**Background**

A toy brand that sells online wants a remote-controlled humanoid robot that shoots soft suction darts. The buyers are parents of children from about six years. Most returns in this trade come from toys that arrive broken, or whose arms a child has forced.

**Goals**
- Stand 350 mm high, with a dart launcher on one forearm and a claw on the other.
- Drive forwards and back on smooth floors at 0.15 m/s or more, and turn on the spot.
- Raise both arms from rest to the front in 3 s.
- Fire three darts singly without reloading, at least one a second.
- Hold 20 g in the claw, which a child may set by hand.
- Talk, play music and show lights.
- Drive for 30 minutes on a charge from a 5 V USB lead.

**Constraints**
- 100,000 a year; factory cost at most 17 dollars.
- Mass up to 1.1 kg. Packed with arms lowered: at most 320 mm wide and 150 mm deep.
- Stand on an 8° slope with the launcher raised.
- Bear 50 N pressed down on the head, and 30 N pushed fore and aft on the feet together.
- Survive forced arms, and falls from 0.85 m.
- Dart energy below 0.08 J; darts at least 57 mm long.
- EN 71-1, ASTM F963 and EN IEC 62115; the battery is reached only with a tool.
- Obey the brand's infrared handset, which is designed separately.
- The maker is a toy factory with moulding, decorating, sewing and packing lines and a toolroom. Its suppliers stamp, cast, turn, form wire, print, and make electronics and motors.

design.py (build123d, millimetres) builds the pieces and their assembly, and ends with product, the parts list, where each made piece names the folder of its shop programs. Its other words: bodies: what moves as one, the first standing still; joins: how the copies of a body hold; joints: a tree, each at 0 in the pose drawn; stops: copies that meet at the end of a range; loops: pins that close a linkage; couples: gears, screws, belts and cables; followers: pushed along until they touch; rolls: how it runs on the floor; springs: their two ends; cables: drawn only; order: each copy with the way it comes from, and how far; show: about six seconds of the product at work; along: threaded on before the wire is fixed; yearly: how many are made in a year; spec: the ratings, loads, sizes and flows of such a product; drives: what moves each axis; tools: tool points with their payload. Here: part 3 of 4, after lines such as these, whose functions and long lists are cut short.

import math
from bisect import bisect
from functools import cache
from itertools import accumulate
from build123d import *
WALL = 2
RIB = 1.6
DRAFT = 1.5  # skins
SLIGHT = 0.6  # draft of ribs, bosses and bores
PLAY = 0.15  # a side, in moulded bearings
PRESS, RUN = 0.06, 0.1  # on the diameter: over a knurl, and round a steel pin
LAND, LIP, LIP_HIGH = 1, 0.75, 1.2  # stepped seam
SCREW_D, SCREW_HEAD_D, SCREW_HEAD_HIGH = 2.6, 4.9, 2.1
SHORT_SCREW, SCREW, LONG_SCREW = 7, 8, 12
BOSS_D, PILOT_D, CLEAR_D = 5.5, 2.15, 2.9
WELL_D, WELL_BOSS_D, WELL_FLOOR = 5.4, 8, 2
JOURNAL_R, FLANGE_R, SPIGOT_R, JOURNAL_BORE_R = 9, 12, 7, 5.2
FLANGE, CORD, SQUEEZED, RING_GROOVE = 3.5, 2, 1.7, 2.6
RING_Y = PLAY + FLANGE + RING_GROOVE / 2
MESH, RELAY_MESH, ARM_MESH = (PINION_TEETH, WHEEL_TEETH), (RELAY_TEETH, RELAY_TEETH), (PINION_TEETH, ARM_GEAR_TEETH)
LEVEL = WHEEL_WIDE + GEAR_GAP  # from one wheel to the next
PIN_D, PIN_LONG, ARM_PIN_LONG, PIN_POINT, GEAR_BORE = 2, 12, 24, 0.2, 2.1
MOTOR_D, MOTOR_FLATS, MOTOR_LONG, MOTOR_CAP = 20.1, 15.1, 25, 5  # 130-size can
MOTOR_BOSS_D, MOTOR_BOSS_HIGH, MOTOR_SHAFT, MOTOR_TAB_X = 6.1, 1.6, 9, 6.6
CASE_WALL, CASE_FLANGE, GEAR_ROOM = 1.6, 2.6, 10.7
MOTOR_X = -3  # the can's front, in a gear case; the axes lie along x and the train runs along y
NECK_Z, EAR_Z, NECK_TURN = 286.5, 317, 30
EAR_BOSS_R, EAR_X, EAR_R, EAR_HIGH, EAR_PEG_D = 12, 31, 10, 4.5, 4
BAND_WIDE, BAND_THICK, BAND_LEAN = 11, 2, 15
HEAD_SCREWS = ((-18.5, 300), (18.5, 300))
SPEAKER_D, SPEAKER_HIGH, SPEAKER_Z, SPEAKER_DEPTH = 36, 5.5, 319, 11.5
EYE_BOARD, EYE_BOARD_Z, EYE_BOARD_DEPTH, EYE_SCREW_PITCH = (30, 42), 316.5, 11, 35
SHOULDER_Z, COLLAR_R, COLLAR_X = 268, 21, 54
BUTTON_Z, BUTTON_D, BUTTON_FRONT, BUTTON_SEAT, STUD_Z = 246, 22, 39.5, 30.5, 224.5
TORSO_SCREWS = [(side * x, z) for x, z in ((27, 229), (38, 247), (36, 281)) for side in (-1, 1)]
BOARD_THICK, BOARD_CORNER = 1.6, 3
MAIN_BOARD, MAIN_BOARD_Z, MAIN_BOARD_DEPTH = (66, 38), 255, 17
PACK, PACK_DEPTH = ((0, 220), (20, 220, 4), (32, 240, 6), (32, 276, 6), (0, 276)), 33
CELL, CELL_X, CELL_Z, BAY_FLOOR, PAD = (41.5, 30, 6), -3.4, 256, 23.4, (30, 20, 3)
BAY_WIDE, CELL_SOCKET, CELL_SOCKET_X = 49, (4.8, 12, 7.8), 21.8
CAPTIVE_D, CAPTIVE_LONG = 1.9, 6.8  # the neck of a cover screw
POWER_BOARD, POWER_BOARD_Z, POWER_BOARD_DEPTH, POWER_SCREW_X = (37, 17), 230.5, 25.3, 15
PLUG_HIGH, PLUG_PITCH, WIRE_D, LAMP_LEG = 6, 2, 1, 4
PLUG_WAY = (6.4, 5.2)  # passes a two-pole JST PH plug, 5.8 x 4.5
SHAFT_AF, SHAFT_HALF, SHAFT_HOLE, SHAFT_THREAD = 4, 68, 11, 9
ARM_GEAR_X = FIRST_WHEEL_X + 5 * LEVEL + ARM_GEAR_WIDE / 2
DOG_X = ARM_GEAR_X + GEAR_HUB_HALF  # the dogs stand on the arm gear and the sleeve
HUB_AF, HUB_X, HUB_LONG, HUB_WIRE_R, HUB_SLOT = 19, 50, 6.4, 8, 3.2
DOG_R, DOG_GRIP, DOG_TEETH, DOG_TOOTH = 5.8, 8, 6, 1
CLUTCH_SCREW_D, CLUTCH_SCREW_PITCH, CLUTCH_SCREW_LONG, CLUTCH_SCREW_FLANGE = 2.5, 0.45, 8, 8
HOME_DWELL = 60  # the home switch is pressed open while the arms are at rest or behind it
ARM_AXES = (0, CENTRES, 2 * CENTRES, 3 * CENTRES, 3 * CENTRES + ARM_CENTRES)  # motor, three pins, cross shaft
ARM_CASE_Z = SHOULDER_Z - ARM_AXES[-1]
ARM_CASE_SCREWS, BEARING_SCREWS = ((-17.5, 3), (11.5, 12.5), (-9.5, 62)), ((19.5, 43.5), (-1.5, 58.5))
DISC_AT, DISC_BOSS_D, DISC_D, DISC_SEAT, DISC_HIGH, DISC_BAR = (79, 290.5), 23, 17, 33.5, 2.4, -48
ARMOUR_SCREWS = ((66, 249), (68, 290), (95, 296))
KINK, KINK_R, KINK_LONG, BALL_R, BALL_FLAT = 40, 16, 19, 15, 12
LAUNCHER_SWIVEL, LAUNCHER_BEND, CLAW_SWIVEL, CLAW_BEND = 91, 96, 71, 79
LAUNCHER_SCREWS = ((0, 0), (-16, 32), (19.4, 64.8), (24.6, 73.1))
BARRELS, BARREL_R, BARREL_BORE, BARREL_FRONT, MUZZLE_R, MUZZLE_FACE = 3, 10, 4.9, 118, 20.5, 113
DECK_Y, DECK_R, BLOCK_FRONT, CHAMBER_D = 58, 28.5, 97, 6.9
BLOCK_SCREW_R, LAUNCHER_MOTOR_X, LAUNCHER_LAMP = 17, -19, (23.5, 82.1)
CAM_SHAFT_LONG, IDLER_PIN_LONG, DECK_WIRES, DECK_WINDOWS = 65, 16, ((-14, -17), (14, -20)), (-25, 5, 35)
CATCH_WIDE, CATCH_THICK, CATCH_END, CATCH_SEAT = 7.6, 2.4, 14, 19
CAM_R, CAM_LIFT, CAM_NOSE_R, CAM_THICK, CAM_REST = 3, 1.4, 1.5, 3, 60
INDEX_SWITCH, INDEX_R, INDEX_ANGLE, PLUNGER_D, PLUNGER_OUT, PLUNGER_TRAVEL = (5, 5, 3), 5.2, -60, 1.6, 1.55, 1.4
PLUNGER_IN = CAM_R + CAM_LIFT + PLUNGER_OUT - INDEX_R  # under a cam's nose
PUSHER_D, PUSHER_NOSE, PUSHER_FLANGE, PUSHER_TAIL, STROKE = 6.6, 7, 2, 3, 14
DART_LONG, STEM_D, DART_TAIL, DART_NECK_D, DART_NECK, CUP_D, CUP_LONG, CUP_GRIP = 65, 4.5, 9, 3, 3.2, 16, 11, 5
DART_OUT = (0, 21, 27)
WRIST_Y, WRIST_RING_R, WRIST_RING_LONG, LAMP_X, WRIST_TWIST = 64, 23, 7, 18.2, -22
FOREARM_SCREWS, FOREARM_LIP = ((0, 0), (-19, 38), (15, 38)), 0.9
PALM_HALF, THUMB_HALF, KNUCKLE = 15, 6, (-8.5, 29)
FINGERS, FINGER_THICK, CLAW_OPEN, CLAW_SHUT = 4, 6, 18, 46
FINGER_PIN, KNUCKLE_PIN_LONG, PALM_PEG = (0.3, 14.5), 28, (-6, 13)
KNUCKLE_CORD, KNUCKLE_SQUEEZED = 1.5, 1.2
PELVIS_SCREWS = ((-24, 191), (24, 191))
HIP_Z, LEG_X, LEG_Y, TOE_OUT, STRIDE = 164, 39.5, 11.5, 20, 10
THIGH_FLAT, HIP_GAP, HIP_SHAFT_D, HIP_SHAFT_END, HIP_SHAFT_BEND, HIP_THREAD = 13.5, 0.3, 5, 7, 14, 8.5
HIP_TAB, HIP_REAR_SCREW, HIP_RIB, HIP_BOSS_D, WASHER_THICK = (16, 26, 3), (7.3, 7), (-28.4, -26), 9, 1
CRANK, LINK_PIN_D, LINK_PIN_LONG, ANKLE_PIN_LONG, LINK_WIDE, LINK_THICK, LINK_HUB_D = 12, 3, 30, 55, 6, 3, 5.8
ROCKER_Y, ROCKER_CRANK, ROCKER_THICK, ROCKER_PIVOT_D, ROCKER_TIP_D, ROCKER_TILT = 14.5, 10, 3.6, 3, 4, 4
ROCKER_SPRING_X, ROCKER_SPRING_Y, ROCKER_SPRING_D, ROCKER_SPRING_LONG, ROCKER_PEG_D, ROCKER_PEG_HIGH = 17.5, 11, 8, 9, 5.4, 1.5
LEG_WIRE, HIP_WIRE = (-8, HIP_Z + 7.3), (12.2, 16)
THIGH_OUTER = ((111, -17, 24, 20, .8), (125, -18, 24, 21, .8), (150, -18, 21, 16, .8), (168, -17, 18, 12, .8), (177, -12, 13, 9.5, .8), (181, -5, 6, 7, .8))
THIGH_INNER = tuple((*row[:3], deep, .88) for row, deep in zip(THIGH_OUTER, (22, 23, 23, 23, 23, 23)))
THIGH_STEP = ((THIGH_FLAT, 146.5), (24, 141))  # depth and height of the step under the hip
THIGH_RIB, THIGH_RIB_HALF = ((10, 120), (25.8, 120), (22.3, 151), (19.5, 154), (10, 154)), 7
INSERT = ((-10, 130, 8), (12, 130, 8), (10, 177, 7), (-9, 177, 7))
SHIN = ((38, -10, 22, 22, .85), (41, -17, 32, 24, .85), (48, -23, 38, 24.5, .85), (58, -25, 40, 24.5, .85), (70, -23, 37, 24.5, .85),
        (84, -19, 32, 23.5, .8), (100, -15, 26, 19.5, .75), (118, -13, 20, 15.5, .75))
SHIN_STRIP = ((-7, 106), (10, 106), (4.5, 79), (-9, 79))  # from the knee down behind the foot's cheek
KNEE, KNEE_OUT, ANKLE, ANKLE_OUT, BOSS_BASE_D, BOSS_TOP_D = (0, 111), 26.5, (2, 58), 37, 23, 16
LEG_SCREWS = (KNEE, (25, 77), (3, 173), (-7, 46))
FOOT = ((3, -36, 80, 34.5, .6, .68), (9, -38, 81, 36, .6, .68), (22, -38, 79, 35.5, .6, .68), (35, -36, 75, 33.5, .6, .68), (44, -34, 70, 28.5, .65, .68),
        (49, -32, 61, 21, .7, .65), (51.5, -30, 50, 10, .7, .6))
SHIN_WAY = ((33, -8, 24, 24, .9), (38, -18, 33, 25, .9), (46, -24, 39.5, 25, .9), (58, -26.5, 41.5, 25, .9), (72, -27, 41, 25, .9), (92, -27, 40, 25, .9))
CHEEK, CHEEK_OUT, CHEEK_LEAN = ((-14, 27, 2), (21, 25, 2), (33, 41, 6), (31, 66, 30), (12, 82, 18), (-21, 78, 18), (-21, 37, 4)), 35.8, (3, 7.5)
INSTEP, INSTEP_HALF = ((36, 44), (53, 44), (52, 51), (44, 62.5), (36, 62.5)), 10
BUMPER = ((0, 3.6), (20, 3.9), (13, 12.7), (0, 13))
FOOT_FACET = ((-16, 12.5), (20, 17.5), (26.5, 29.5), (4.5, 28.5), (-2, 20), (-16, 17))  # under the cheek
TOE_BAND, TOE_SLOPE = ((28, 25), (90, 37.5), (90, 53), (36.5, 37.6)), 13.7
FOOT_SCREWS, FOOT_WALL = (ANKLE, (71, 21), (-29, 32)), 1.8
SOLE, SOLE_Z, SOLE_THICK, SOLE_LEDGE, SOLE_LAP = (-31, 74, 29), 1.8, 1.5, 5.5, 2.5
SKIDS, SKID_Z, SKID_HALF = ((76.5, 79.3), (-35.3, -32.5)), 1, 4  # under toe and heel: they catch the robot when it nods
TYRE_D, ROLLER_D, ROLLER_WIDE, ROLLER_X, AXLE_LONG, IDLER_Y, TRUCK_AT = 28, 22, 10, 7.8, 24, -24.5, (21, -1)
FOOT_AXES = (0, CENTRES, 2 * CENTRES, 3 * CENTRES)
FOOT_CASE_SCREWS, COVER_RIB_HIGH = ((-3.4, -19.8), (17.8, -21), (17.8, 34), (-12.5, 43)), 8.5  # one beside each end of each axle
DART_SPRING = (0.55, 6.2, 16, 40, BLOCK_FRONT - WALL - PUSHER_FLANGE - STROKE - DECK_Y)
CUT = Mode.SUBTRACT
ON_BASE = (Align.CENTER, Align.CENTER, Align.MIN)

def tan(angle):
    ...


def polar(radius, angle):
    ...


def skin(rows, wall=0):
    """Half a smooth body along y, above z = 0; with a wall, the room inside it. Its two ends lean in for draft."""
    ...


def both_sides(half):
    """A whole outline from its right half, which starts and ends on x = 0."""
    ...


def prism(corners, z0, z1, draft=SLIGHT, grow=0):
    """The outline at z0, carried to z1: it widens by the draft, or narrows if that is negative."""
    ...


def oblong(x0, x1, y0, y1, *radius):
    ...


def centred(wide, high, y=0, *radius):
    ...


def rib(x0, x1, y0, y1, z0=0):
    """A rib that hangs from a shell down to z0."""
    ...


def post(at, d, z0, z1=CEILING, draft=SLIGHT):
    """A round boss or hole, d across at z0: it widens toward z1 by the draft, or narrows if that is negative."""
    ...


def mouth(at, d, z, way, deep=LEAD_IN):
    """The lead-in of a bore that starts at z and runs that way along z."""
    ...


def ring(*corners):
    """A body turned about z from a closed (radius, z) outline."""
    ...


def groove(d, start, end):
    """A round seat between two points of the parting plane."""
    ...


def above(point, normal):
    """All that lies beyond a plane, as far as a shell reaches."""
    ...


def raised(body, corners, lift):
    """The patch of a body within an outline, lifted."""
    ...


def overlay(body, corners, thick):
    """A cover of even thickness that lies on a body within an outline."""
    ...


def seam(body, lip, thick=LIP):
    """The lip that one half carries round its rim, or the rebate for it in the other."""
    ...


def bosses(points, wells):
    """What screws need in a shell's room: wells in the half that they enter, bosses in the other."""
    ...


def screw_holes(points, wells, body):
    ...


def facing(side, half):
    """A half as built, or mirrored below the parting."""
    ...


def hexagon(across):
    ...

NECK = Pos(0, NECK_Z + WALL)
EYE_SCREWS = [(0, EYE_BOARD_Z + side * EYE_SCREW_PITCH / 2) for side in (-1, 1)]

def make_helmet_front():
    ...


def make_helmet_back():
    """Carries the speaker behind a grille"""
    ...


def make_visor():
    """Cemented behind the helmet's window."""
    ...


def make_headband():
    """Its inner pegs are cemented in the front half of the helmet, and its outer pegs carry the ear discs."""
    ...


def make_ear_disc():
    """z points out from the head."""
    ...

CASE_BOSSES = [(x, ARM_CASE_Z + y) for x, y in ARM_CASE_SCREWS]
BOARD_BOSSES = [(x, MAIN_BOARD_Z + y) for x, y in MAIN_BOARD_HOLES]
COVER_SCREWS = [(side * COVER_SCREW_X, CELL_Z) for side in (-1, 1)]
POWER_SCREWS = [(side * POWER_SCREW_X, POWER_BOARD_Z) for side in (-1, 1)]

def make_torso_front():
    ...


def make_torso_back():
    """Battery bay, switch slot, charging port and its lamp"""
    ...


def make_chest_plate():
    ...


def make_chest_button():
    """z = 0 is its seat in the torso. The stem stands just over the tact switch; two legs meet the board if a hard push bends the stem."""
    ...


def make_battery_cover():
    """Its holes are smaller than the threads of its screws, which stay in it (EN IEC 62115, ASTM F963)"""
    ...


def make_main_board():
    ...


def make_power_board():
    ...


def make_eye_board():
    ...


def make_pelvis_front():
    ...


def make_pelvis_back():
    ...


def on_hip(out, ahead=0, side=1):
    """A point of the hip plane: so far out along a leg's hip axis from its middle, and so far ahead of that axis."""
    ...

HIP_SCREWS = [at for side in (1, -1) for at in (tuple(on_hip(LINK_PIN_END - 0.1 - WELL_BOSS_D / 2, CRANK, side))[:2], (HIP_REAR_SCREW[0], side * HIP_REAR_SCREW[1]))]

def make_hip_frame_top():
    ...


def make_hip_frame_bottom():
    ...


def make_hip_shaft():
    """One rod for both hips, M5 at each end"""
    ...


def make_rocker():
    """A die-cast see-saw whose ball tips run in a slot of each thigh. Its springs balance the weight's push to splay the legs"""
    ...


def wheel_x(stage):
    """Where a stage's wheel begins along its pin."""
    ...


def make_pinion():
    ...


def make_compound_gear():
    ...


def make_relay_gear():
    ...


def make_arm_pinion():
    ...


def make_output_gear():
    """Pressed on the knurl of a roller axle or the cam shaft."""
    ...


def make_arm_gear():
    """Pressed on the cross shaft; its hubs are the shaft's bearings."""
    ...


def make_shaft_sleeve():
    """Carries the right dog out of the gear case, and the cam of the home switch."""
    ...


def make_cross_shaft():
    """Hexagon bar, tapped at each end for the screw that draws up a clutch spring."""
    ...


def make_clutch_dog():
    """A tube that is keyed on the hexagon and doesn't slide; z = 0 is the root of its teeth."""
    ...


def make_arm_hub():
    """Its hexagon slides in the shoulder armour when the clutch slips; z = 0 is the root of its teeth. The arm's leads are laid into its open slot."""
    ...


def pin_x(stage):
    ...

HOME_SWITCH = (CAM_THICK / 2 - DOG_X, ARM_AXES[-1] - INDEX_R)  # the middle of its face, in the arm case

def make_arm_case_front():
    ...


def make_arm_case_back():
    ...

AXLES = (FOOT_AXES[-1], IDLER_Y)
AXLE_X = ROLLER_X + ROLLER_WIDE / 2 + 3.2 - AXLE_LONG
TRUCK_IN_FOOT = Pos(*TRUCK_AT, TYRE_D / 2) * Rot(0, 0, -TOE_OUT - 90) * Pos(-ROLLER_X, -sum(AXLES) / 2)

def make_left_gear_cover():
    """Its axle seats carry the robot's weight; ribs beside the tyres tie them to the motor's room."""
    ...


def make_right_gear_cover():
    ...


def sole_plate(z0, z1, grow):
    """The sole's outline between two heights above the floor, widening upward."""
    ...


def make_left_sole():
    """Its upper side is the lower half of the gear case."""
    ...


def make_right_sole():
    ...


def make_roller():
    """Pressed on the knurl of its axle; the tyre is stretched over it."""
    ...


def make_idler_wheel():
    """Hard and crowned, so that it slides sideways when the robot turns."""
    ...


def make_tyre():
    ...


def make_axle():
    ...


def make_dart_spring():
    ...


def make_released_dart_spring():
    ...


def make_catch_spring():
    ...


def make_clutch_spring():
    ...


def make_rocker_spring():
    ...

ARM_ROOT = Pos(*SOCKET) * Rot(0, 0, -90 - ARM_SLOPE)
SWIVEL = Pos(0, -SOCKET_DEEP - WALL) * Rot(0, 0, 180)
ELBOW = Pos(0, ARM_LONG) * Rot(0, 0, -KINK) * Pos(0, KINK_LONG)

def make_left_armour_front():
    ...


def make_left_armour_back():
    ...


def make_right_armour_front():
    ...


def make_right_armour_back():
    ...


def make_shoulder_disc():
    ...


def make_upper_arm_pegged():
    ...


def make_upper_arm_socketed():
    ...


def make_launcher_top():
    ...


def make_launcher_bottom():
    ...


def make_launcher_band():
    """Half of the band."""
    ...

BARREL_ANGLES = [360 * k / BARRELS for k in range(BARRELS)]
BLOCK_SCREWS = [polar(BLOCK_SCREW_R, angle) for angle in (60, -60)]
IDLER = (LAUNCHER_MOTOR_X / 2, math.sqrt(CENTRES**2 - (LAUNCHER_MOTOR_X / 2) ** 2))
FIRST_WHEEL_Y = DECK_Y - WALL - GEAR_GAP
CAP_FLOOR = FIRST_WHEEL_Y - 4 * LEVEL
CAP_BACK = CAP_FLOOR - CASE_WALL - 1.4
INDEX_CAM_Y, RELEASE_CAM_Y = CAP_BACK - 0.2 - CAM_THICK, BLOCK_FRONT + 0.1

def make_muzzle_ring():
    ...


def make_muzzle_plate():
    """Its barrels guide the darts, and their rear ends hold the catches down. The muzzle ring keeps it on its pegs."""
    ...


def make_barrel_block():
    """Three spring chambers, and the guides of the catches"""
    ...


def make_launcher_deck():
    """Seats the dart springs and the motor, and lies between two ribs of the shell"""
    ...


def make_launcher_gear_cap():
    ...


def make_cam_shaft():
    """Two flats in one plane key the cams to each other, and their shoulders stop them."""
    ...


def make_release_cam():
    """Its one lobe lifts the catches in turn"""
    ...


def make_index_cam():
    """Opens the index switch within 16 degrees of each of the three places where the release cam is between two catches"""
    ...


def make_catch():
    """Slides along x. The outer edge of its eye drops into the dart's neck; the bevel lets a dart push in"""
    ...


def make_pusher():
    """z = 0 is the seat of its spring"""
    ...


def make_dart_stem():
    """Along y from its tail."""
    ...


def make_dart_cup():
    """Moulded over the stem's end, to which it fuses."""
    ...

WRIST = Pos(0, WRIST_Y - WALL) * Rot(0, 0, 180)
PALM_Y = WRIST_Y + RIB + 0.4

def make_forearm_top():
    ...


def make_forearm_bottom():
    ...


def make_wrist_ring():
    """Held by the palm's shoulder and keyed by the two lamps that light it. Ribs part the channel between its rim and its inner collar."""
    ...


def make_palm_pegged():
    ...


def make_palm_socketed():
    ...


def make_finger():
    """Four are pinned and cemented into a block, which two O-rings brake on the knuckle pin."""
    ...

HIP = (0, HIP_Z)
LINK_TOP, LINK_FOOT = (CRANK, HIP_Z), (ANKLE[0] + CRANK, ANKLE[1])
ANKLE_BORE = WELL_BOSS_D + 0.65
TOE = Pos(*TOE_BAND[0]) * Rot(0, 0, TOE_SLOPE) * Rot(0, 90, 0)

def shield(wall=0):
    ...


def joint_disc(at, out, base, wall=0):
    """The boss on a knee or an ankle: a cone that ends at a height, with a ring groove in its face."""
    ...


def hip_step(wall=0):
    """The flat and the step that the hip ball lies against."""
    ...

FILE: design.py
@cache
def leg(inner, wall=0):
    with BuildPart() as body:
        add(skin(THIGH_INNER if inner else THIGH_OUTER, wall))
        if inner:
            add(hip_step(wall), mode=CUT)
        add(skin(SHIN, wall))
        add(shield(wall))
        add(joint_disc(KNEE, KNEE_OUT, 0, wall))
    return body.part


def arc_slot(centre, wide, reach=STRIDE):
    """The slot that an end of the link needs while the leg strides."""
    with BuildSketch() as slot:
        SlotArc(Edge.make_three_point_arc(*(Vector(centre) + Vector(polar(CRANK, angle)) for angle in (-reach, 0, reach))), wide)
    return slot.face()

@cache
def leg_half(inner):
    side, wall = SHIN[3][3], THIGH_FLAT - WALL
    with BuildPart() as room:
        add(leg(inner, WALL))
        add(bosses(LEG_SCREWS, inner), mode=CUT)
        add(post(HIP, HIP_BOSS_D, WASHER_THICK) if inner else post(LINK_TOP, 4.4, 0), mode=CUT)
        if inner:  # ribs carry the hip boss into the thigh's crown, flanks and step
            add([*(rib(x - RIB / 2, x + RIB / 2, THIGH_STEP[1][1] - 2, THIGH_OUTER[-1][0], 1.5) for x in (-2.9, 2.9)),
                 rib(-30, 30, HIP_Z - 8, HIP_Z - 8 + RIB, 5)], mode=CUT)
    with BuildPart() as half:
        add(leg(inner))
        add([prism(THIGH_RIB, 0, THIGH_RIB_HALF, -4 * DRAFT), raised(skin(SHIN), SHIN_STRIP, 0.6)])
        add(room.part, mode=CUT)
        add(seam(leg(False), not inner), mode=CUT if inner else Mode.ADD)
        add([post(ANKLE, ANKLE_BORE, side - 4, side + 1), groove(6, (2, 35), (2, 43))], mode=CUT)
        add(Solid.extrude(Pos(0, 0, side - 3) * arc_slot(ANKLE, LINK_PIN_D + 0.9), (0, 0, 4)), mode=CUT)
        add(screw_holes(LEG_SCREWS, inner, leg(inner)), mode=CUT)
        if inner:
            add([post(HIP, HIP_SHAFT_D + RUN, 0, THIGH_FLAT + 1, 0), mouth(HIP, HIP_SHAFT_D + RUN, THIGH_FLAT, -1, 0.6)], mode=CUT)
            add(Solid.extrude(Pos(0, 0, wall - 0.5) * arc_slot(HIP, LINK_HUB_D + 2 * PLAY, STRIDE - 0.5), (0, 0, 4)), mode=CUT)  # guides and stops the link
            add([Pos(*at) * prism(centred(*size, 0, 0.5), wall - 0.5, THIGH_FLAT + 1, 0)
                 for at, size in (((-ROCKER_CRANK, HIP_Z), (6, ROCKER_TIP_D + RUN)), (LEG_WIRE, PLUG_WAY))], mode=CUT)  # for the rocker and the lead
        else:
            add(post(HIP, 13, 5), mode=CUT)  # the hip nut is reached under the thigh insert
            add([post(KNEE, WELL_D, KNEE_OUT - 0.9), post((1, 138), 3.1, 10)], mode=CUT)
    return half.part


def make_left_leg_inner():
    return leg_half(True)


def make_left_leg_outer():
    return facing(-1, leg_half(False))


def make_right_leg_inner():
    return facing(-1, leg_half(True))


def make_right_leg_outer():
    return leg_half(False)


@cache
def make_right_thigh_insert():
    with BuildPart() as insert:
        add(overlay(skin(THIGH_OUTER), INSERT, 1.3))
        add(post((1, 138), 2.9, 16.6, 19.6))
    return insert.part


def make_left_thigh_insert():
    return facing(-1, make_right_thigh_insert())


def make_leg_link():
    """With the leg it makes a parallelogram that keeps the sole level. The origin is its upper eye, whose hub stands in a slot of the thigh,
    where the link pin finds it; the ankle pin is pressed into the lower one"""
    foot, eye, grip = (0, -math.dist(LINK_TOP, LINK_FOOT)), THIGH_FLAT - 3 * PLAY, 8
    with BuildPart() as link:
        with BuildSketch():
            with Locations((0, foot[1] / 2)):
                Rectangle(LINK_WIDE, -foot[1])
            with Locations((0, 0), foot):
                Circle(LINK_WIDE / 2 + 0.5)
        extrude(amount=LINK_THICK)
        add([post((0, 0), LINK_HUB_D, eye, LINK_THICK), post(foot, LINK_WIDE + 0.4, grip, LINK_THICK)])
        add([post((0, 0), LINK_PIN_D + RUN, 0, eye / 2, 0), post((0, 0), LINK_PIN_D + RUN, eye / 2, eye), mouth((0, 0), LINK_PIN_D + RUN, eye, -1, 0.6)], mode=CUT)
        add([post(foot, LINK_PIN_D - 0.08, 0, grip, 0), mouth(foot, LINK_PIN_D - 0.08, grip, -1)], mode=CUT)
    return link.part


def cheek(wall=0):
    """The plate that rises from the foot to the ankle."""
    top = above((20, 24, CHEEK_OUT - wall), (-tan(CHEEK_LEAN[0]), tan(CHEEK_LEAN[1]), 1))
    return prism(CHEEK, 0, 40, -DRAFT, 1 - wall).cut(top)


@cache
def foot(wall=0):
    with BuildPart() as body:
        add(skin(FOOT, wall))
        add(cheek(wall))
        add(prism(INSTEP, 0, INSTEP_HALF - wall, -4 * DRAFT, -wall))
        add(joint_disc(ANKLE, ANKLE_OUT, 20, wall))
    return body.part


def toe_band(grow):
    return prism(TOE_BAND, -LIP_HIGH - 1, 40, -SLIGHT, grow + 0.2)


@cache
def foot_half(inner):
    upright = Rot(-90, 0, 0)
    bumper = (Pos(0.8, 0, 0) * skin(FOOT)).intersect(Rot(0, 90, 0) * prism(both_sides(BUMPER), 60, 90, 0))
    seat = SHIN[3][3] + 2 * PLAY
    pivots = [post(LINK_FOOT, 6.4, seat), *([] if inner else [post(ANKLE, WELL_BOSS_D + 0.2, 9)])]
    with BuildPart() as room:
        add(foot(FOOT_WALL))
        add([*bosses(FOOT_SCREWS, inner), *pivots], mode=CUT)
        add([rib(x - RIB / 2, x + RIB / 2, SOLE_LEDGE + SOLE_THICK + 0.1, 12, z) for x, z in ((-16, 24), (22, 29), (52, 26))], mode=CUT)  # bear on the sole
    with BuildPart() as way:
        add(skin(SHIN_WAY))
        add([*bosses((ANKLE,), inner), *pivots], mode=CUT)
    with BuildPart() as half:
        add(foot())
        add(bumper)
        add(raised(skin(FOOT), FOOT_FACET, 0.8))
        add([prism(oblong(*span, SKID_Z, FOOT[0][0] + 1.3, 1), 0, SKID_HALF, -DRAFT) for span in SKIDS])
        add(room.part, mode=CUT)
        add(way.part, mode=CUT)
        add([upright * sole_plate(0, SOLE_LEDGE + 0.3, 0), toe_band(0.05)], mode=CUT)
        add([prism(oblong(-0.45, 0.45, -0.6, 2), 0, 6).moved(Pos(51 - 8 * t, 52.4 + 11.5 * t) * Rot(0, 0, -55)) for t in (0.25, 0.45, 0.65)], mode=CUT)  # grip lines
        add(screw_holes(FOOT_SCREWS[1 - inner:], inner, foot()), mode=CUT)
        add([post(LINK_FOOT, LINK_PIN_D + RUN, seat, ANKLE_PIN_LONG / 2 + 0.2, 0), mouth(LINK_FOOT, LINK_PIN_D + RUN, seat, 1, 0.5)], mode=CUT)
        if not inner:
            add([post(ANKLE, PILOT_D, 0, 9, -SLIGHT), post(ANKLE, WELL_D - 0.4, 10.6)], mode=CUT)
    return half.part


def make_left_foot_inner():
    return foot_half(True)


def make_left_foot_outer():
    return facing(-1, foot_half(False))


def make_right_foot_inner():
    return facing(-1, foot_half(True))


def make_right_foot_outer():
    return foot_half(False)


def make_toe_cap():
    """A smoked band, cemented in the window over the toes. z is the way that it slides off."""
    back = TOE.inverse()
    with BuildPart() as cap:
        add(back * skin(FOOT))
        add(back * toe_band(0), mode=Mode.INTERSECT)
        add(back * skin(FOOT, FOOT_WALL), mode=CUT)
        mirror(about=Plane.YZ)
    return cap.part


# ======== Bought parts

def cross_recess():
    return [Pos(0, 0, 1) * Solid.make_box(x, y, 2, Plane((-x / 2, -y / 2, 0))) for x, y in ((2.6, 0.6), (0.6, 2.6))]


def tapping_screw(long):
    r = SCREW_D / 2
    with BuildPart() as screw:
        add(ring((0, -long), (0.25, -long), (r, 2.1 - long), (r, 0), (SCREW_HEAD_D / 2, 0), (SCREW_HEAD_D / 2, 1.25),
                 (1.65, SCREW_HEAD_HIGH), (0, SCREW_HEAD_HIGH)))
        add(cross_recess(), mode=CUT)
    return screw.part


def dowel(d, long):
    with BuildPart() as pin:
        Cylinder(d / 2, long, align=ON_BASE)
        chamfer(pin.edges().filter_by(GeomType.CIRCLE), d / 10)
    return pin.part


def o_ring(bore, cord=CORD):
    with BuildPart() as part:
        Torus((bore + cord) / 2, cord / 2)
    return part.part


def make_clutch_screw():
    r, long = CLUTCH_SCREW_D / 2, CLUTCH_SCREW_LONG
    with BuildPart() as screw:
        add(ring((0, -long), (r - 0.3, -long), (r, 0.3 - long), (r, 0), (CLUTCH_SCREW_FLANGE / 2, 0), (CLUTCH_SCREW_FLANGE / 2, 0.6), (2.4, 0.6), (2.4, 1.4),
                 (1.6, 2.3), (0, 2.3)))
        add(cross_recess(), mode=CUT)
    return screw.part


def make_cover_screw():
    """Its thread is turned through the battery cover once; from then on the neck keeps it there."""
    with BuildPart() as screw:
        add(tapping_screw(LONG_SCREW))
        add(ring((CAPTIVE_D / 2, 0), (SCREW_D, 0), (SCREW_D, -CAPTIVE_LONG), (CAPTIVE_D / 2, -CAPTIVE_LONG)), mode=CUT)
    return screw.part


def make_washer():
    with BuildPart() as washer:
        Cylinder(HIP_SHAFT_D, WASHER_THICK, align=ON_BASE)
        Hole(HIP_SHAFT_D / 2 + PLAY)
    return washer.part


def make_lock_nut():
    with BuildPart() as nut:
        add([prism(hexagon(8), 0, 4.7, 0), post((0, 0), 7.5, 4.7, 6.2, -20)])
        Hole(HIP_SHAFT_D / 2)
    return nut.part


def make_lamp():
    with BuildPart() as lamp:
        with BuildSketch(Plane.XZ):
            with BuildLine():
                Polyline((0, 5.16), (0, 0), (1.9, 0), (1.9, 1), (1.5, 1), (1.5, 3.66))
                RadiusArc((1.5, 3.66), (0, 5.16), -1.5)
            make_face()
        revolve(axis=Axis.Z)
        with Locations((-1.25, 0, -LAMP_LEG), (1.25, 0, -LAMP_LEG)):
            Box(0.5, 0.5, LAMP_LEG, align=ON_BASE)
    return lamp.part


def make_motor():
    """z = 0 is the front of its can."""
    with BuildPart() as motor:
        for less, top, long in ((0, 0, MOTOR_LONG - MOTOR_CAP), (1, MOTOR_CAP - MOTOR_LONG, MOTOR_CAP)):
            with BuildSketch(Plane.XY.offset(top)):
                Circle((MOTOR_D - less) / 2)
                Rectangle(MOTOR_D + 1, MOTOR_FLATS - less, mode=Mode.INTERSECT)
            extrude(amount=-long)
        fillet(motor.faces().sort_by(Axis.Z)[-1].edges(), 0.9)
        add([post((0, 0), MOTOR_BOSS_D, 0, MOTOR_BOSS_HIGH, 0), post((0, 0), MOTOR_BOSS_D, -MOTOR_LONG, -MOTOR_LONG - 1.5, 0)])
        add(post((0, 0), PIN_D + 0.04, -2.6, MOTOR_BOSS_HIGH, 0), mode=CUT)
        with Locations(*((side * MOTOR_TAB_X, 0, -MOTOR_LONG - 3) for side in (-1, 1))):
            Box(0.4, 2, 3, align=ON_BASE)
    return motor.part


def make_motor_shaft():
    with BuildPart() as shaft:
        add(ring((0, -2.5), (PIN_D / 2, -2.5), (PIN_D / 2, MOTOR_SHAFT - 0.2), (PIN_D / 2 - 0.2, MOTOR_SHAFT), (0, MOTOR_SHAFT)))
    return shaft.part


def make_speaker():
    """z = 0 is the face of its gasket."""
    r = SPEAKER_D / 2
    with BuildPart() as speaker:
        add(ring((0, -1), (5.8, -2.2), (r - 5.7, -0.5), (r - 2.4, -0.5), (r - 2.4, 0), (r, 0), (r, -1.2), (r - 2.7, -1.2), (14.9, -3.5), (8, -3.5),
                 (8, -SPEAKER_HIGH), (0, -SPEAKER_HIGH)))
        with Locations((0, 11.2, -4.1)):
            Box(6, 5.5, 0.6, align=ON_BASE)
    return speaker.part


def make_index_switch():
    """Its plunger stands out toward -x from the origin, and its two terminals behind it."""
    with BuildPart() as switch:
        Box(*INDEX_SWITCH, align=(Align.MIN, Align.CENTER, Align.CENTER))
        add(groove(PLUNGER_D + 0.1, (0, 0), (3.5, 0)), mode=CUT)
        with Locations(*((INDEX_SWITCH[0] + 1, side * 1.5) for side in (-1, 1))):
            Box(2, 0.8, 0.3)
    return switch.part


def make_index_plunger():
    with BuildPart() as plunger:
        add(groove(PLUNGER_D, (-PLUNGER_OUT, 0), (1.75, 0)))
        fillet(plunger.faces().sort_by(Axis.X)[0].edges(), 0.7)
    return plunger.part


def slab(size):
    with BuildPart() as part:
        Box(*size, align=ON_BASE)
        fillet(part.edges().filter_by(Axis.Z), 1.5)
    return part.part


# ======== Where the pieces stand. Of a pair, the first is the robot's left

FRONT = Plane.XZ.location  # x across, y up, z forward
FLIP = Rot(180, 0, 0)
ALONG_Y = Rot(-90, 0, 0)


def opposite(place):
    """The place on the robot's other side: x and z are mirrored, and y turns round."""
    plane = Plane(place)
    return Plane(*(Vector(-v.X, v.Y, v.Z) for v in (plane.origin, plane.x_dir, plane.z_dir))).location


def pair(*places):
    return [*places, *(opposite(place) for place in places)]


def from_above(frame, points, z=WELL_FLOOR):
    return [frame * Pos(*at, z) for at in points]


def from_below(frame, points, z=-WELL_FLOOR):
    return [frame * Pos(*at, z) * FLIP for at in points]


def train(spots, meshes):
    """The gears at spots (x, y, z), from the motor's pinion to the last wheel, each turned into mesh with the next."""
    turns = [0]
    for wheel, pinion, (driving, driven) in zip(spots[::-1], spots[-2::-1], meshes[::-1]):
        toward = math.degrees(math.atan2(pinion[1] - wheel[1], pinion[0] - wheel[0]))
        turns.insert(0, toward + 180 + (180 - (turns[0] - toward) * driven) / driving)
    return [Pos(*spot) * Rot(0, 0, turn % 360) for spot, turn in zip(spots, turns)]


ARM_MESHES, CAM_MESHES, FOOT_MESHES = (*[MESH] * 4, RELAY_MESH, ARM_MESH), [MESH] * 4, [MESH] * 3
CASE_AXES = Plane((0, 0, 0), x_dir=(0, 1, 0), z_dir=(1, 0, 0)).location
CASE_MOTOR = Plane((MOTOR_X, 0, 0), x_dir=(0, 0, 1), z_dir=(-1, 0, 0)).location


def case_gears(case, along, meshes):
    return [case * CASE_AXES * gear for gear in train([(y, 0, wheel_x(max(k - 1, 0))) for k, y in enumerate(along)], meshes)]


def case_pins(case, along):
    return [case * CASE_AXES * Pos(y, 0, pin_x(stage)) for stage, y in enumerate(along[1:-1])]


def arm_frames(swivel, bend, right):
    arm = FRONT * ARM_ROOT * Rot(0, -swivel, 0)
    arm = opposite(arm) * FLIP if right else arm
    return arm, arm * ELBOW * Rot(0, 0, KINK - bend)


EYE_BOARD_AT = FRONT * Pos(0, EYE_BOARD_Z, EYE_BOARD_DEPTH)
MAIN_BOARD_AT = FRONT * Pos(0, MAIN_BOARD_Z, MAIN_BOARD_DEPTH)
POWER_BOARD_AT = FRONT * Pos(0, POWER_BOARD_Z, BOARD_THICK - POWER_BOARD_DEPTH) * FLIP
BOARD_SCREWS = [*from_below(FRONT, BOARD_BOSSES, MAIN_BOARD_DEPTH), *from_above(FRONT, POWER_SCREWS, BOARD_THICK - POWER_BOARD_DEPTH),
                *from_below(FRONT, EYE_SCREWS, EYE_BOARD_DEPTH)]
SPEAKER_AT = FRONT * Pos(0, SPEAKER_Z, -SPEAKER_DEPTH) * FLIP
BAY = FRONT * Pos(0, CELL_Z, -BAY_FLOOR) * FLIP
CELL_AT, CELL_SOCKET_AT = BAY * Pos(CELL_X, 0), BAY * Pos(CELL_SOCKET_X, -2)

ARM_CASE = FRONT * Pos(0, ARM_CASE_Z)
ARM_GEARS = case_gears(ARM_CASE, [ARM_AXES[k] for k in (0, 1, 2, 3, 2, 3, 4)], ARM_MESHES)
ARM_PINS = case_pins(ARM_CASE, ARM_AXES)
SHAFT = FRONT * Pos(0, SHOULDER_Z) * CASE_AXES
DOGS, HUBS = pair(SHAFT * Pos(0, 0, HUB_X - DOG_TOOTH)), pair(SHAFT * Pos(0, 0, HUB_X) * Rot(0, 180, 0))
CLUTCH_SPRINGS = pair(SHAFT * Pos(0, 0, HUB_X + WALL))
HOME_AT = ARM_CASE * Pos(*HOME_SWITCH) * Rot(0, 0, -90)
ARMS, FOREARMS = zip(arm_frames(LAUNCHER_SWIVEL, LAUNCHER_BEND, False), arm_frames(CLAW_SWIVEL, CLAW_BEND, True))
LAUNCHER, CLAW = FOREARMS

WORKS = LAUNCHER * ALONG_Y
CAM_MOTOR = WORKS * Pos(LAUNCHER_MOTOR_X, 0, DECK_Y) * FLIP * Rot(0, 0, 90)
CAM_GEARS = [WORKS * Pos(0, 0, FIRST_WHEEL_Y) * FLIP * gear
             for gear in train([(x, -y, max(k - 1, 0) * LEVEL) for k, (x, y) in enumerate(((LAUNCHER_MOTOR_X, 0), IDLER, (0, 0), IDLER, (0, 0)))], CAM_MESHES)]
CAM_SHAFT = WORKS * Rot(0, 0, CAM_REST)
INDEX_AT = WORKS * Rot(0, 0, INDEX_ANGLE) * Pos(INDEX_R, 0, CAP_BACK - INDEX_SWITCH[2] / 2)
CATCHES = [WORKS * Rot(0, 0, angle) * Pos(0, 0, BLOCK_FRONT + CATCH_THICK / 2) for angle in BARREL_ANGLES]
CATCH_SPRINGS = [catch * Pos(CATCH_END, 0) * Rot(0, 90, 0) for catch in CATCHES]
CHAMBERS = [WORKS * Pos(*polar(BARREL_R, angle), DECK_Y) for angle in BARREL_ANGLES]
PUSHERS = [chamber * Pos(0, 0, DART_SPRING[4] + min(out, STROKE)) for chamber, out in zip(CHAMBERS, DART_OUT)]
DARTS = [chamber * Pos(0, 0, BLOCK_FRONT - DART_TAIL - DECK_Y + out) for chamber, out in zip(CHAMBERS, DART_OUT)]

HAND = CLAW * Pos(0, PALM_Y) * Rot(0, WRIST_TWIST, 0)
KNUCKLE_AT = HAND * Pos(*KNUCKLE)
LAMPS = [frame * Pos(x, y - 1) * ALONG_Y * Rot(0, 0, 90)
         for frame, x, y in ((LAUNCHER, *LAUNCHER_LAMP), (CLAW, -LAMP_X, WRIST_Y - WALL), (CLAW, LAMP_X, WRIST_Y - WALL))]

HIPS = Pos(0, 0, HIP_Z) * Rot(0, 0, 90)
ROCKER_SPRINGS = [HIPS * Pos(ROCKER_SPRING_Y, side * ROCKER_SPRING_X, -ROCKER_THICK / 2) * FLIP for side in (-1, 1)]
STANCE = Pos(LEG_X, LEG_Y) * Rot(0, 0, TOE_OUT - 90)
LEFT_LEG = STANCE * Rot(90, 0, 0)
RIGHT_LEG = opposite(LEFT_LEG) * FLIP
LINK = LEFT_LEG * Pos(*LINK_TOP, 2 * PLAY) * Rot(0, 0, math.degrees(math.atan2(ANKLE[0], HIP_Z - ANKLE[1])))
LEFT_TRUCK = STANCE * TRUCK_IN_FOOT
RIGHT_TRUCK = opposite(LEFT_TRUCK) * Rot(0, 0, 180)
FOOT_GEARS = case_gears(LEFT_TRUCK, FOOT_AXES, FOOT_MESHES)
ROLLERS, IDLERS = (pair(LEFT_TRUCK * CASE_AXES * Pos(y, 0, ROLLER_X)) for y in AXLES)
MOTORS = [ARM_CASE * CASE_MOTOR, CAM_MOTOR, *pair(LEFT_TRUCK * CASE_MOTOR)]
PINIONS = [ARM_GEARS[0], CAM_GEARS[0], *pair(FOOT_GEARS[0])]
COMPOUND_GEARS = [*ARM_GEARS[1:4], *CAM_GEARS[1:-1], *pair(*FOOT_GEARS[1:-1])]
JOURNAL_RINGS = [frame * Pos(0, RING_Y) * ALONG_Y for frame in (FRONT * NECK, *(arm * SWIVEL for arm in ARMS), CLAW * WRIST)]

if __name__ == "__main__":
    short_screw, screw, long_screw = (tapping_screw(long) for long in (SHORT_SCREW, SCREW, LONG_SCREW))
    ear_disc, shoulder_disc, toe_cap, leg_link = make_ear_disc(), make_shoulder_disc(), make_toe_cap(), make_leg_link()
    motor, motor_shaft, pinion, compound_gear, output_gear = make_motor(), make_motor_shaft(), make_pinion(), make_compound_gear(), make_output_gear()
    gear_pin, link_pin, axle, roller, tyre = dowel(PIN_D, PIN_LONG), dowel(LINK_PIN_D, LINK_PIN_LONG), make_axle(), make_roller(), make_tyre()
    clutch_dog, clutch_spring, arm_hub, clutch_screw = make_clutch_dog(), make_clutch_spring(), make_arm_hub(), make_clutch_screw()
    upper_arm_pegged, upper_arm_socketed, launcher_band, finger = make_upper_arm_pegged(), make_upper_arm_socketed(), make_launcher_band(), make_finger()
    catch, catch_spring, pusher, released_spring = make_catch(), make_catch_spring(), make_pusher(), make_released_dart_spring()
    dart_stem, dart_cup, lamp, rocker_spring = make_dart_stem(), make_dart_cup(), make_lamp(), make_rocker_spring()
    journal_ring, elbow_ring, knuckle_ring = o_ring(2 * SPIGOT_R), o_ring(WELL_BOSS_D), o_ring(PIN_D, KNUCKLE_CORD)
    washer, lock_nut, cover_screw, idler_wheel = make_washer(), make_lock_nut(), make_cover_screw(), make_idler_wheel()
    index_switch, index_plunger = make_index_switch(), make_index_plunger()
    arm_pin, ankle_pin = dowel(PIN_D, ARM_PIN_LONG), dowel(LINK_PIN_D, ANKLE_PIN_LONG)
    assembly = Compound(children=[
        FRONT * make_torso_front(),  # Torso front-1
        FRONT * make_torso_back(),  # Torso back-1
        *[place * screw for place in from_below(FRONT, TORSO_SCREWS)],  # Torso screw
        FRONT * make_chest_plate(),  # Chest plate-1
        FRONT * Pos(0, BUTTON_Z, BUTTON_SEAT) * make_chest_button(),  # Chest button-1
        MAIN_BOARD_AT * make_main_board(),  # Main board-1
        POWER_BOARD_AT * make_power_board(),  # Power board-1
        EYE_BOARD_AT * make_eye_board(),  # Eye board-1
        *[place * short_screw for place in BOARD_SCREWS],  # Board screw
        CELL_AT * slab(CELL),  # Cell-1
        CELL_AT * Pos(0, 0, CELL[2]) * slab(PAD),  # Cell pad-1
        CELL_SOCKET_AT * slab(CELL_SOCKET),  # Cell socket-1
        FRONT * Pos(0, CELL_Z, -PACK_DEPTH) * make_battery_cover(),  # Battery cover-1
        *[place * cover_screw for place in from_below(FRONT, COVER_SCREWS, -PACK_DEPTH)],  # Cover screw

        FRONT * make_helmet_front(),  # Helmet front-1
        FRONT * make_helmet_back(),  # Helmet back-1
        *[place * screw for place in from_below(FRONT, HEAD_SCREWS)],  # Helmet screw
        FRONT * make_visor(),  # Visor-1
        FRONT * Pos(0, EAR_Z) * Rot(BAND_LEAN, 0, 0) * Pos(0, -EAR_Z) * make_headband(),  # Headband-1
        *[place * ear_disc for place in pair(FRONT * Pos(EAR_X + PLAY + BAND_THICK + 0.5, EAR_Z) * CASE_AXES)],  # Ear disc
        SPEAKER_AT * make_speaker(),  # Speaker-1
        *[place * journal_ring for place in JOURNAL_RINGS],  # Journal ring

        *[place * motor for place in MOTORS],  # Motor
        *[place * motor_shaft for place in MOTORS],  # Motor shaft
        *[place * pinion for place in PINIONS],  # Pinion
        *[place * compound_gear for place in COMPOUND_GEARS],  # Compound gear
        *[place * output_gear for place in (CAM_GEARS[-1], *pair(FOOT_GEARS[-1]))],  # Output gear
        *[place * gear_pin for place in (ARM_PINS[0], *pair(*case_pins(LEFT_TRUCK, FOOT_AXES)))],  # Gear pin

        ARM_CASE * make_arm_case_front(),  # Arm case front-1
        ARM_CASE * make_arm_case_back(),  # Arm case back-1
        *[place * long_screw for place in from_below(FRONT, CASE_BOSSES, -CASE_FLANGE)],  # Arm case screw
        *[place * screw for place in from_below(ARM_CASE, BEARING_SCREWS, -CASE_FLANGE)],  # Bearing screw
        *[place * arm_pin for place in ARM_PINS[1:]],  # Arm pin
        ARM_GEARS[4] * make_relay_gear(),  # Relay gear-1
        ARM_GEARS[5] * make_arm_pinion(),  # Arm pinion-1
        SHAFT * Pos(0, 0, ARM_GEAR_X) * make_arm_gear(),  # Arm gear-1
        SHAFT * Pos(0, 0, -DOG_X) * Rot(0, 0, 180 - HOME_DWELL) * make_shaft_sleeve(),  # Shaft sleeve-1
        SHAFT * make_cross_shaft(),  # Cross shaft-1
        *[place * clutch_spring for place in CLUTCH_SPRINGS],  # Clutch spring
        *[place * clutch_dog for place in DOGS],  # Clutch dog
        *[place * arm_hub for place in HUBS],  # Arm hub
        *[place * clutch_screw for place in pair(SHAFT * Pos(0, 0, SHAFT_HALF))],  # Clutch screw
        FRONT * make_left_armour_front(),  # Left armour front-1
        FRONT * make_left_armour_back(),  # Left armour back-1
        FRONT * make_right_armour_front(),  # Right armour front-1
        FRONT * make_right_armour_back(),  # Right armour back-1
        *[place * screw for place in pair(*from_below(FRONT, ARMOUR_SCREWS))],  # Armour screw
        *[place * shoulder_disc for place in pair(FRONT * Pos(*DISC_AT, DISC_SEAT) * Rot(0, 0, DISC_BAR))],  # Shoulder disc
        *[place * upper_arm_pegged for place in ARMS],  # Upper arm pegged
        *[place * upper_arm_socketed for place in ARMS],  # Upper arm socketed
        *[forearm * Pos(0, 0, side * (BALL_FLAT + SQUEEZED / 2)) * elbow_ring for forearm in FOREARMS for side in (1, -1)],  # Elbow ring

        LAUNCHER * make_launcher_top(),  # Launcher top-1
        LAUNCHER * make_launcher_bottom(),  # Launcher bottom-1
        *[place * screw for place in from_below(LAUNCHER, LAUNCHER_SCREWS)],  # Launcher screw

        *[LAUNCHER * Rot(0, angle, 0) * launcher_band for angle in (0, 180)],  # Launcher band
        WORKS * make_muzzle_ring(),  # Muzzle ring-1
        WORKS * make_muzzle_plate(),  # Muzzle plate-1
        WORKS * make_barrel_block(),  # Barrel block-1
        WORKS * make_launcher_deck(),  # Launcher deck-1
        WORKS * make_launcher_gear_cap(),  # Launcher gear cap-1
        *[place * long_screw for place in from_below(WORKS, BLOCK_SCREWS, DECK_Y - 2 * WALL)],  # Deck screw
        WORKS * Pos(*IDLER, CAP_FLOOR - 1) * dowel(PIN_D, IDLER_PIN_LONG),  # Idler pin-1
        CAM_SHAFT * Pos(0, 0, INDEX_CAM_Y) * make_cam_shaft(),  # Cam shaft-1
        CAM_SHAFT * Pos(0, 0, RELEASE_CAM_Y) * make_release_cam(),  # Release cam-1
        CAM_SHAFT * Pos(0, 0, INDEX_CAM_Y) * make_index_cam(),  # Index cam-1
        *[place * index_switch for place in (INDEX_AT, HOME_AT)],  # Index switch
        *[place * Pos(PLUNGER_IN, 0) * index_plunger for place in (INDEX_AT, HOME_AT)],  # Index plunger
        *[place * catch for place in CATCHES],  # Catch
        *[place * catch_spring for place in CATCH_SPRINGS],  # Catch spring
        *[place * pusher for place in PUSHERS],  # Pusher
        CHAMBERS[0] * make_dart_spring(),  # Dart spring-1
        *[place * released_spring for place in CHAMBERS[1:]],  # Released dart spring
        *[place * Rot(90, 0, 0) * dart_stem for place in DARTS],  # Dart stem
        *[place * Pos(0, 0, DART_LONG - CUP_LONG) * dart_cup for place in DARTS],  # Dart cup
        *[place * lamp for place in LAMPS],  # Lamp

        CLAW * make_forearm_top(),  # Forearm top-1
        CLAW * make_forearm_bottom(),  # Forearm bottom-1
        *[place * screw for place in from_above(CLAW, FOREARM_SCREWS)],  # Forearm screw
        CLAW * Pos(0, WRIST_Y) * ALONG_Y * make_wrist_ring(),  # Wrist ring-1
        HAND * make_palm_pegged(),  # Palm pegged-1
        HAND * make_palm_socketed(),  # Palm socketed-1
        *[KNUCKLE_AT * Pos(0, 0, (k + 1 - FINGERS / 2) * FINGER_THICK) * finger for k in range(FINGERS)],  # Finger
        KNUCKLE_AT * Pos(0, 0, -KNUCKLE_PIN_LONG / 2) * dowel(PIN_D, KNUCKLE_PIN_LONG),  # Knuckle pin-1
        *[KNUCKLE_AT * Pos(0, 0, side * (FINGERS * FINGER_THICK + KNUCKLE_SQUEEZED) / 2) * knuckle_ring for side in (-1, 1)],  # Knuckle ring
        KNUCKLE_AT * Pos(*FINGER_PIN, -FINGERS * FINGER_THICK / 2) * dowel(PIN_D, FINGERS * FINGER_THICK),  # Finger pin-1

        FRONT * make_pelvis_front(),  # Pelvis front-1
        FRONT * make_pelvis_back(),  # Pelvis back-1
        *[place * screw for place in from_below(FRONT, PELVIS_SCREWS)],  # Pelvis screw
        HIPS * make_hip_frame_top(),  # Hip frame top-1
        HIPS * make_hip_frame_bottom(),  # Hip frame bottom-1
        *[place * screw for place in from_above(HIPS, HIP_SCREWS)],  # Hip frame screw
        HIPS * make_hip_shaft(),  # Hip shaft-1
        HIPS * make_rocker(),  # Rocker-1
        *[place * rocker_spring for place in ROCKER_SPRINGS],  # Rocker spring
        *[place * link_pin for place in pair(LEFT_LEG * Pos(*LINK_TOP, 2 * PLAY))],  # Link pin
        *[place * washer for place in pair(LEFT_LEG * Pos(*HIP, WASHER_THICK) * FLIP)],  # Hip washer
        *[place * lock_nut for place in pair(LEFT_LEG * Pos(*HIP) * FLIP)],  # Hip nut

        LEFT_LEG * make_left_leg_inner(),  # Left leg inner-1
        LEFT_LEG * make_left_leg_outer(),  # Left leg outer-1
        RIGHT_LEG * make_right_leg_inner(),  # Right leg inner-1
        RIGHT_LEG * make_right_leg_outer(),  # Right leg outer-1
        *[place * screw for place in pair(*from_above(LEFT_LEG, LEG_SCREWS))],  # Leg screw
        LEFT_LEG * make_left_thigh_insert(),  # Left thigh insert-1
        RIGHT_LEG * make_right_thigh_insert(),  # Right thigh insert-1
        *[place * leg_link for place in (LINK, opposite(LINK) * Rot(0, 0, 180))],  # Leg link
        *[place * ankle_pin for place in pair(LEFT_LEG * Pos(*LINK_FOOT, -ANKLE_PIN_LONG / 2))],  # Ankle pin
        LEFT_LEG * make_left_foot_inner(),  # Left foot inner-1
        LEFT_LEG * make_left_foot_outer(),  # Left foot outer-1
        RIGHT_LEG * make_right_foot_inner(),  # Right foot inner-1
        RIGHT_LEG * make_right_foot_outer(),  # Right foot outer-1
        *[place * screw for place in pair(*from_above(LEFT_LEG, FOOT_SCREWS))],  # Foot screw
        *[place * TOE * toe_cap for place in (LEFT_LEG, RIGHT_LEG)],  # Toe cap
        LEFT_TRUCK * make_left_sole(),  # Left sole-1
        RIGHT_TRUCK * make_right_sole(),  # Right sole-1
        LEFT_TRUCK * make_left_gear_cover(),  # Left gear cover-1
        RIGHT_TRUCK * make_right_gear_cover(),  # Right gear cover-1
        *[place * screw for place in pair(*from_above(LEFT_TRUCK, FOOT_CASE_SCREWS, CASE_FLANGE))],  # Gear cover screw
        *[place * Pos(0, 0, AXLE_X - ROLLER_X) * axle for place in (*ROLLERS, *IDLERS)],  # Axle
        *[place * roller for place in ROLLERS],  # Roller
        *[place * tyre for place in ROLLERS],  # Tyre
        *[place * idler_wheel for place in IDLERS],  # Idler wheel
    ])


# ======== The product

def copies(name, *numbers):
    return [f"{name}-{number}" for number in numbers or (1,)]


def ones(*names):
    return [f"{name}-1" for name in names]


def share(name, each, k):
    """The copies that belong to side k."""
    return copies(name, *range(k * each + 1, (k + 1) * each + 1))


def spot(place, x=0, y=0, z=0):
    return [round(v, 3) for v in (place * Pos(x, y, z)).position]


def way(place, x=0, y=0, z=1):
    return [round(v, 6) for v in (place * Pos(x, y, z)).position - place.position]


def hinge(name, on, moves, place, reach=None, **more):
    """A hinge about the z of a place."""
    return {"name": name, "type": "hinge", "on": on, "moves": moves, "at": spot(place), "axis": way(place), **({"range": list(reach)} if reach else {}), **more}


def slide(name, on, place, reach, **more):
    return {**hinge(name, on, name, place, reach, **more), "type": "slide"}


def stops(joint, between, other=None):
    return [{"joint": joint["name"], "at": at, "between": pair_} for at, pair_ in zip(joint["range"], (between, other or between))]


def spring(copy, place, long, start, end):
    return {"copy": copy, "from": [start, spot(place)], "to": [end, spot(place, z=long)]}


def put(names, place=None, x=0, y=0, z=1, travel=30, **more):
    names = [names] if isinstance(names, str) else names
    return {"put": names, **({"from": way(place, x, y, z), "travel": travel} if place else {}), **more}


def group(name, *steps):
    return {"group": name, "steps": list(steps)}


SIDES = ("left", "right")
LEGS, TRUCKS = (LEFT_LEG, RIGHT_LEG), (LEFT_TRUCK, RIGHT_TRUCK)
WHITE, GREY, DARK, BLACK, BLUE = "white plastic", "#c9cbce plastic", "#505256 plastic", "black plastic", "#1467c4 plastic"
MADE = (("ABS", WHITE, ("Torso front", "Torso back", "Chest plate", "Battery cover", "Helmet front", "Helmet back", "Arm case front", "Arm case back",
                        "Left armour front", "Left armour back", "Right armour front", "Right armour back", "Shoulder disc",
                        "Launcher top", "Launcher bottom", "Forearm top", "Forearm bottom", "Pelvis front", "Pelvis back",
                        "Left leg inner", "Left leg outer", "Right leg inner", "Right leg outer",
                        "Left foot inner", "Left foot outer", "Right foot inner", "Right foot outer",
                        "Left sole", "Right sole", "Left gear cover", "Right gear cover")),
        ("ABS", GREY, ("Upper arm pegged", "Upper arm socketed", "Palm pegged", "Palm socketed", "Finger", "Hip frame top", "Hip frame bottom")),
        ("ABS", DARK, ("Ear disc", "Muzzle plate", "Barrel block", "Launcher deck", "Launcher gear cap")),
        ("ABS", BLACK, ("Headband", "Chest button")),
        ("ABS", BLUE, ("Launcher band", "Left thigh insert", "Right thigh insert")),
        ("PC", "#26272b plastic", ("Visor",)),
        ("PC", "#a9abaf plastic", ("Toe cap",)),
        ("PC", "clear", ("Muzzle ring", "Wrist ring")),
        ("acetal (POM)", "#f1eee2 plastic", ("Pinion", "Compound gear", "Relay gear", "Arm pinion", "Output gear", "Arm gear", "Shaft sleeve", "Clutch dog",
                                             "Arm hub", "Release cam", "Index cam", "Catch", "Pusher", "Leg link", "Roller", "Idler wheel")),
        ("PP", "#ff8a3c plastic", ("Dart stem",)),
        ("TPE", "#f2401e plastic", ("Dart cup",)),
        ("TPE", "black rubber", ("Tyre",)),
        ("free-cutting steel 11SMnPb30", "blackened steel", ("Cross shaft",)),
        ("steel C45", "zinc steel", ("Hip shaft",)),
        ("zinc", "zinc steel", ("Rocker",)),
        ("stainless steel 304", "steel", ("Axle", "Cam shaft")),
        ("spring steel", "steel", ("Dart spring", "Released dart spring", "Catch spring", "Clutch spring", "Rocker spring")),
        ("FR4", "green", ("Main board", "Power board", "Eye board")))
SCREWS = ((SHORT_SCREW, ("Board",)), (LONG_SCREW, ("Arm case", "Deck")),
          (SCREW, ("Torso", "Helmet", "Bearing", "Armour", "Launcher", "Forearm", "Pelvis", "Hip frame", "Leg", "Foot", "Gear cover")))
MOTOR = "small brushed DC motor 130, 3.7 V, 13000 rpm, with knurled shaft and suppression capacitor"
DETECTOR = "push detector switch 5 x 5 x 3, normally closed, 1.5 mm travel"
pieces = {
    **{name: {"folder": name.lower().replace(" ", "_"), "material": material, "finish": finish} for material, finish, names in MADE for name in names},
    **{f"{name} screw": {"bought": f"TAPPING {SCREW_D}x{long}"} for long, names in SCREWS for name in names},
    "Gear pin": {"bought": f"ISO2338 {PIN_D}x{PIN_LONG}"},
    "Arm pin": {"bought": f"ISO2338 {PIN_D}x{ARM_PIN_LONG}"},
    "Idler pin": {"bought": f"ISO2338 {PIN_D}x{IDLER_PIN_LONG}"},
    "Knuckle pin": {"bought": f"ISO2338 {PIN_D}x{KNUCKLE_PIN_LONG}"},
    "Finger pin": {"bought": f"ISO2338 {PIN_D}x{FINGERS * FINGER_THICK}"},
    "Link pin": {"bought": f"ISO2338 {LINK_PIN_D}x{LINK_PIN_LONG}"},
    "Ankle pin": {"bought": f"ISO2338 {LINK_PIN_D}x{ANKLE_PIN_LONG}"},
    "Clutch screw": {"bought": f"washer-head machine screw M{CLUTCH_SCREW_D} x {CLUTCH_SCREW_LONG}, flange {CLUTCH_SCREW_FLANGE}, with locking patch",
                     "material": "steel", "finish": "zinc steel", "grams": 0.7,
                     "threads": [{"male": True, "d": CLUTCH_SCREW_D, "pitch": CLUTCH_SCREW_PITCH, "from": [0, 0, 0], "to": [0, 0, -CLUTCH_SCREW_LONG]}]},
    "Cover screw": {"bought": f"captive thread-forming screw {SCREW_D} x {LONG_SCREW} with a necked shank, for battery doors",
                    "material": "steel", "finish": "zinc steel", "grams": 0.6,
                    "threads": [{"male": True, "d": SCREW_D, "pitch": -1.17, "from": [0, 0, -CAPTIVE_LONG], "to": [0, 0, -LONG_SCREW]}]},
    "Hip washer": {"bought": f"ISO7089 M{HIP_SHAFT_D}"},
    "Hip nut": {"bought": f"ISO7040 M{HIP_SHAFT_D}"},
    "Journal ring": {"bought": f"ORING {2 * SPIGOT_R}x{CORD}"},
    "Elbow ring": {"bought": f"ORING {WELL_BOSS_D}x{CORD}"},
    "Knuckle ring": {"bought": f"ORING {PIN_D}x{KNUCKLE_CORD}"},
    "Lamp": {"bought": "LED 3", "finish": "clear"},
    "Motor": {"bought": MOTOR, "material": "steel", "finish": "zinc steel", "grams": 16.6},
    "Motor shaft": {"bought": MOTOR, "material": "steel", "finish": "steel", "grams": 0.27},
    "Cell": {"bought": "high-rate lithium polymer pouch cell 603040, 3.7 V, 600 mAh, 5C, with protection circuit, 10k thermistor and three-pole plug",
             "material": "aluminium", "finish": "aluminium", "grams": 14},
    "Cell socket": {"bought": "three-pole inline socket, 2 mm pitch, 2 A", "material": "PA6", "finish": WHITE, "grams": 0.4},
    "Index switch": {"bought": DETECTOR, "material": "PA6", "finish": BLACK, "grams": 0.1},
    "Index plunger": {"bought": DETECTOR, "material": "PA6", "finish": WHITE, "grams": 0.01},
    "Cell pad": {"bought": "self-adhesive foam pad 30 x 20 x 3", "material": "foam", "finish": "black rubber", "grams": 0.1},
    "Speaker": {"bought": "mylar-cone speaker, 36 mm, 16 ohm, 0.5 W", "material": "steel", "finish": "zinc steel", "grams": 8.5},
}
pieces["Hip shaft"]["threads"] = [{"male": True, "d": HIP_SHAFT_D, "pitch": 0.8, "from": list(on_hip(HIP_SHAFT_END, 0, side)),
                                   "to": list(on_hip(HIP_SHAFT_END - HIP_THREAD, 0, side))} for side in (1, -1)]
pieces["Cross shaft"]["threads"] = [{"male": False, "d": CLUTCH_SCREW_D, "pitch": CLUTCH_SCREW_PITCH, "from": [0, 0, side * SHAFT_HALF],
                                     "to": [0, 0, side * (SHAFT_HALF - SHAFT_THREAD)]} for side in (1, -1)]

bodies = {
    "torso": ["Torso front-1"],
    "button": ["Chest button-1"],
    "head": [*ones("Helmet front", "Helmet back", "Visor", "Headband", "Eye board", "Speaker"), *copies("Helmet screw", 1, 2), *copies("Ear disc", 1, 2),
             *copies("Board screw", 7, 8)],
    "cross shaft": [*ones("Cross shaft", "Arm gear", "Shaft sleeve"), *copies("Clutch dog", 1, 2), *copies("Clutch spring", 1, 2), *copies("Clutch screw", 1, 2)],
    "home plunger": ["Index plunger-2"],
    "left forearm": [*ones("Launcher top", "Launcher bottom", "Muzzle ring", "Muzzle plate", "Barrel block", "Launcher deck", "Launcher gear cap", "Idler pin",
                           "Lamp", "Dart spring", "Index switch"), "Motor-2", *share("Launcher screw", len(LAUNCHER_SCREWS), 0),
                     *copies("Launcher band", 1, 2), *copies("Deck screw", 1, 2), *copies("Elbow ring", 1, 2), *copies("Catch spring", 1, 2, 3),
                     *copies("Released dart spring", 1, 2)],
    "cam": ones("Cam shaft", "Output gear", "Release cam", "Index cam"),
    "index plunger": ["Index plunger-1"],
    "right forearm": [*ones("Forearm top", "Forearm bottom", "Wrist ring"), *copies("Forearm screw", 1, 2, 3), *copies("Lamp", 2, 3),
                      *copies("Elbow ring", 3, 4)],
    "hand": [*ones("Palm pegged", "Palm socketed", "Knuckle pin"), "Journal ring-4", *copies("Knuckle ring", 1, 2)],
    "fingers": [*share("Finger", FINGERS, 0), "Finger pin-1"],
    "rocker": ["Rocker-1"],
}
joins = [["Chest plate-1", "Torso front-1", "glue"], ["Cell pad-1", "Cell-1", "glue"], ["Cell socket-1", "Torso back-1", "glue"],
         ["Visor-1", "Helmet front-1", "glue"], ["Speaker-1", "Helmet back-1", "glue"], ["Headband-1", "Helmet front-1", "glue"],
         ["Launcher band-1", "Launcher top-1", "glue"], ["Launcher band-2", "Launcher bottom-1", "glue"], ["Index switch-1", "Launcher gear cap-1", "glue"],
         ["Lamp-1", "Launcher bottom-1", "glue"], ["Lamp-2", "Forearm top-1", "glue"], ["Lamp-3", "Forearm top-1", "glue"],
         *([hub_, "Cam shaft-1", "press"] for hub_ in ones("Output gear", "Release cam", "Index cam")),
         ["Arm gear-1", "Cross shaft-1", "press"], ["Index switch-2", "Arm case back-1", "glue"],
         ["Palm pegged-1", "Palm socketed-1", "glue"], ["Knuckle pin-1", "Palm socketed-1", "glue"],
         *([finger_, "Finger pin-1", "glue"] for finger_ in share("Finger", FINGERS, 0))]
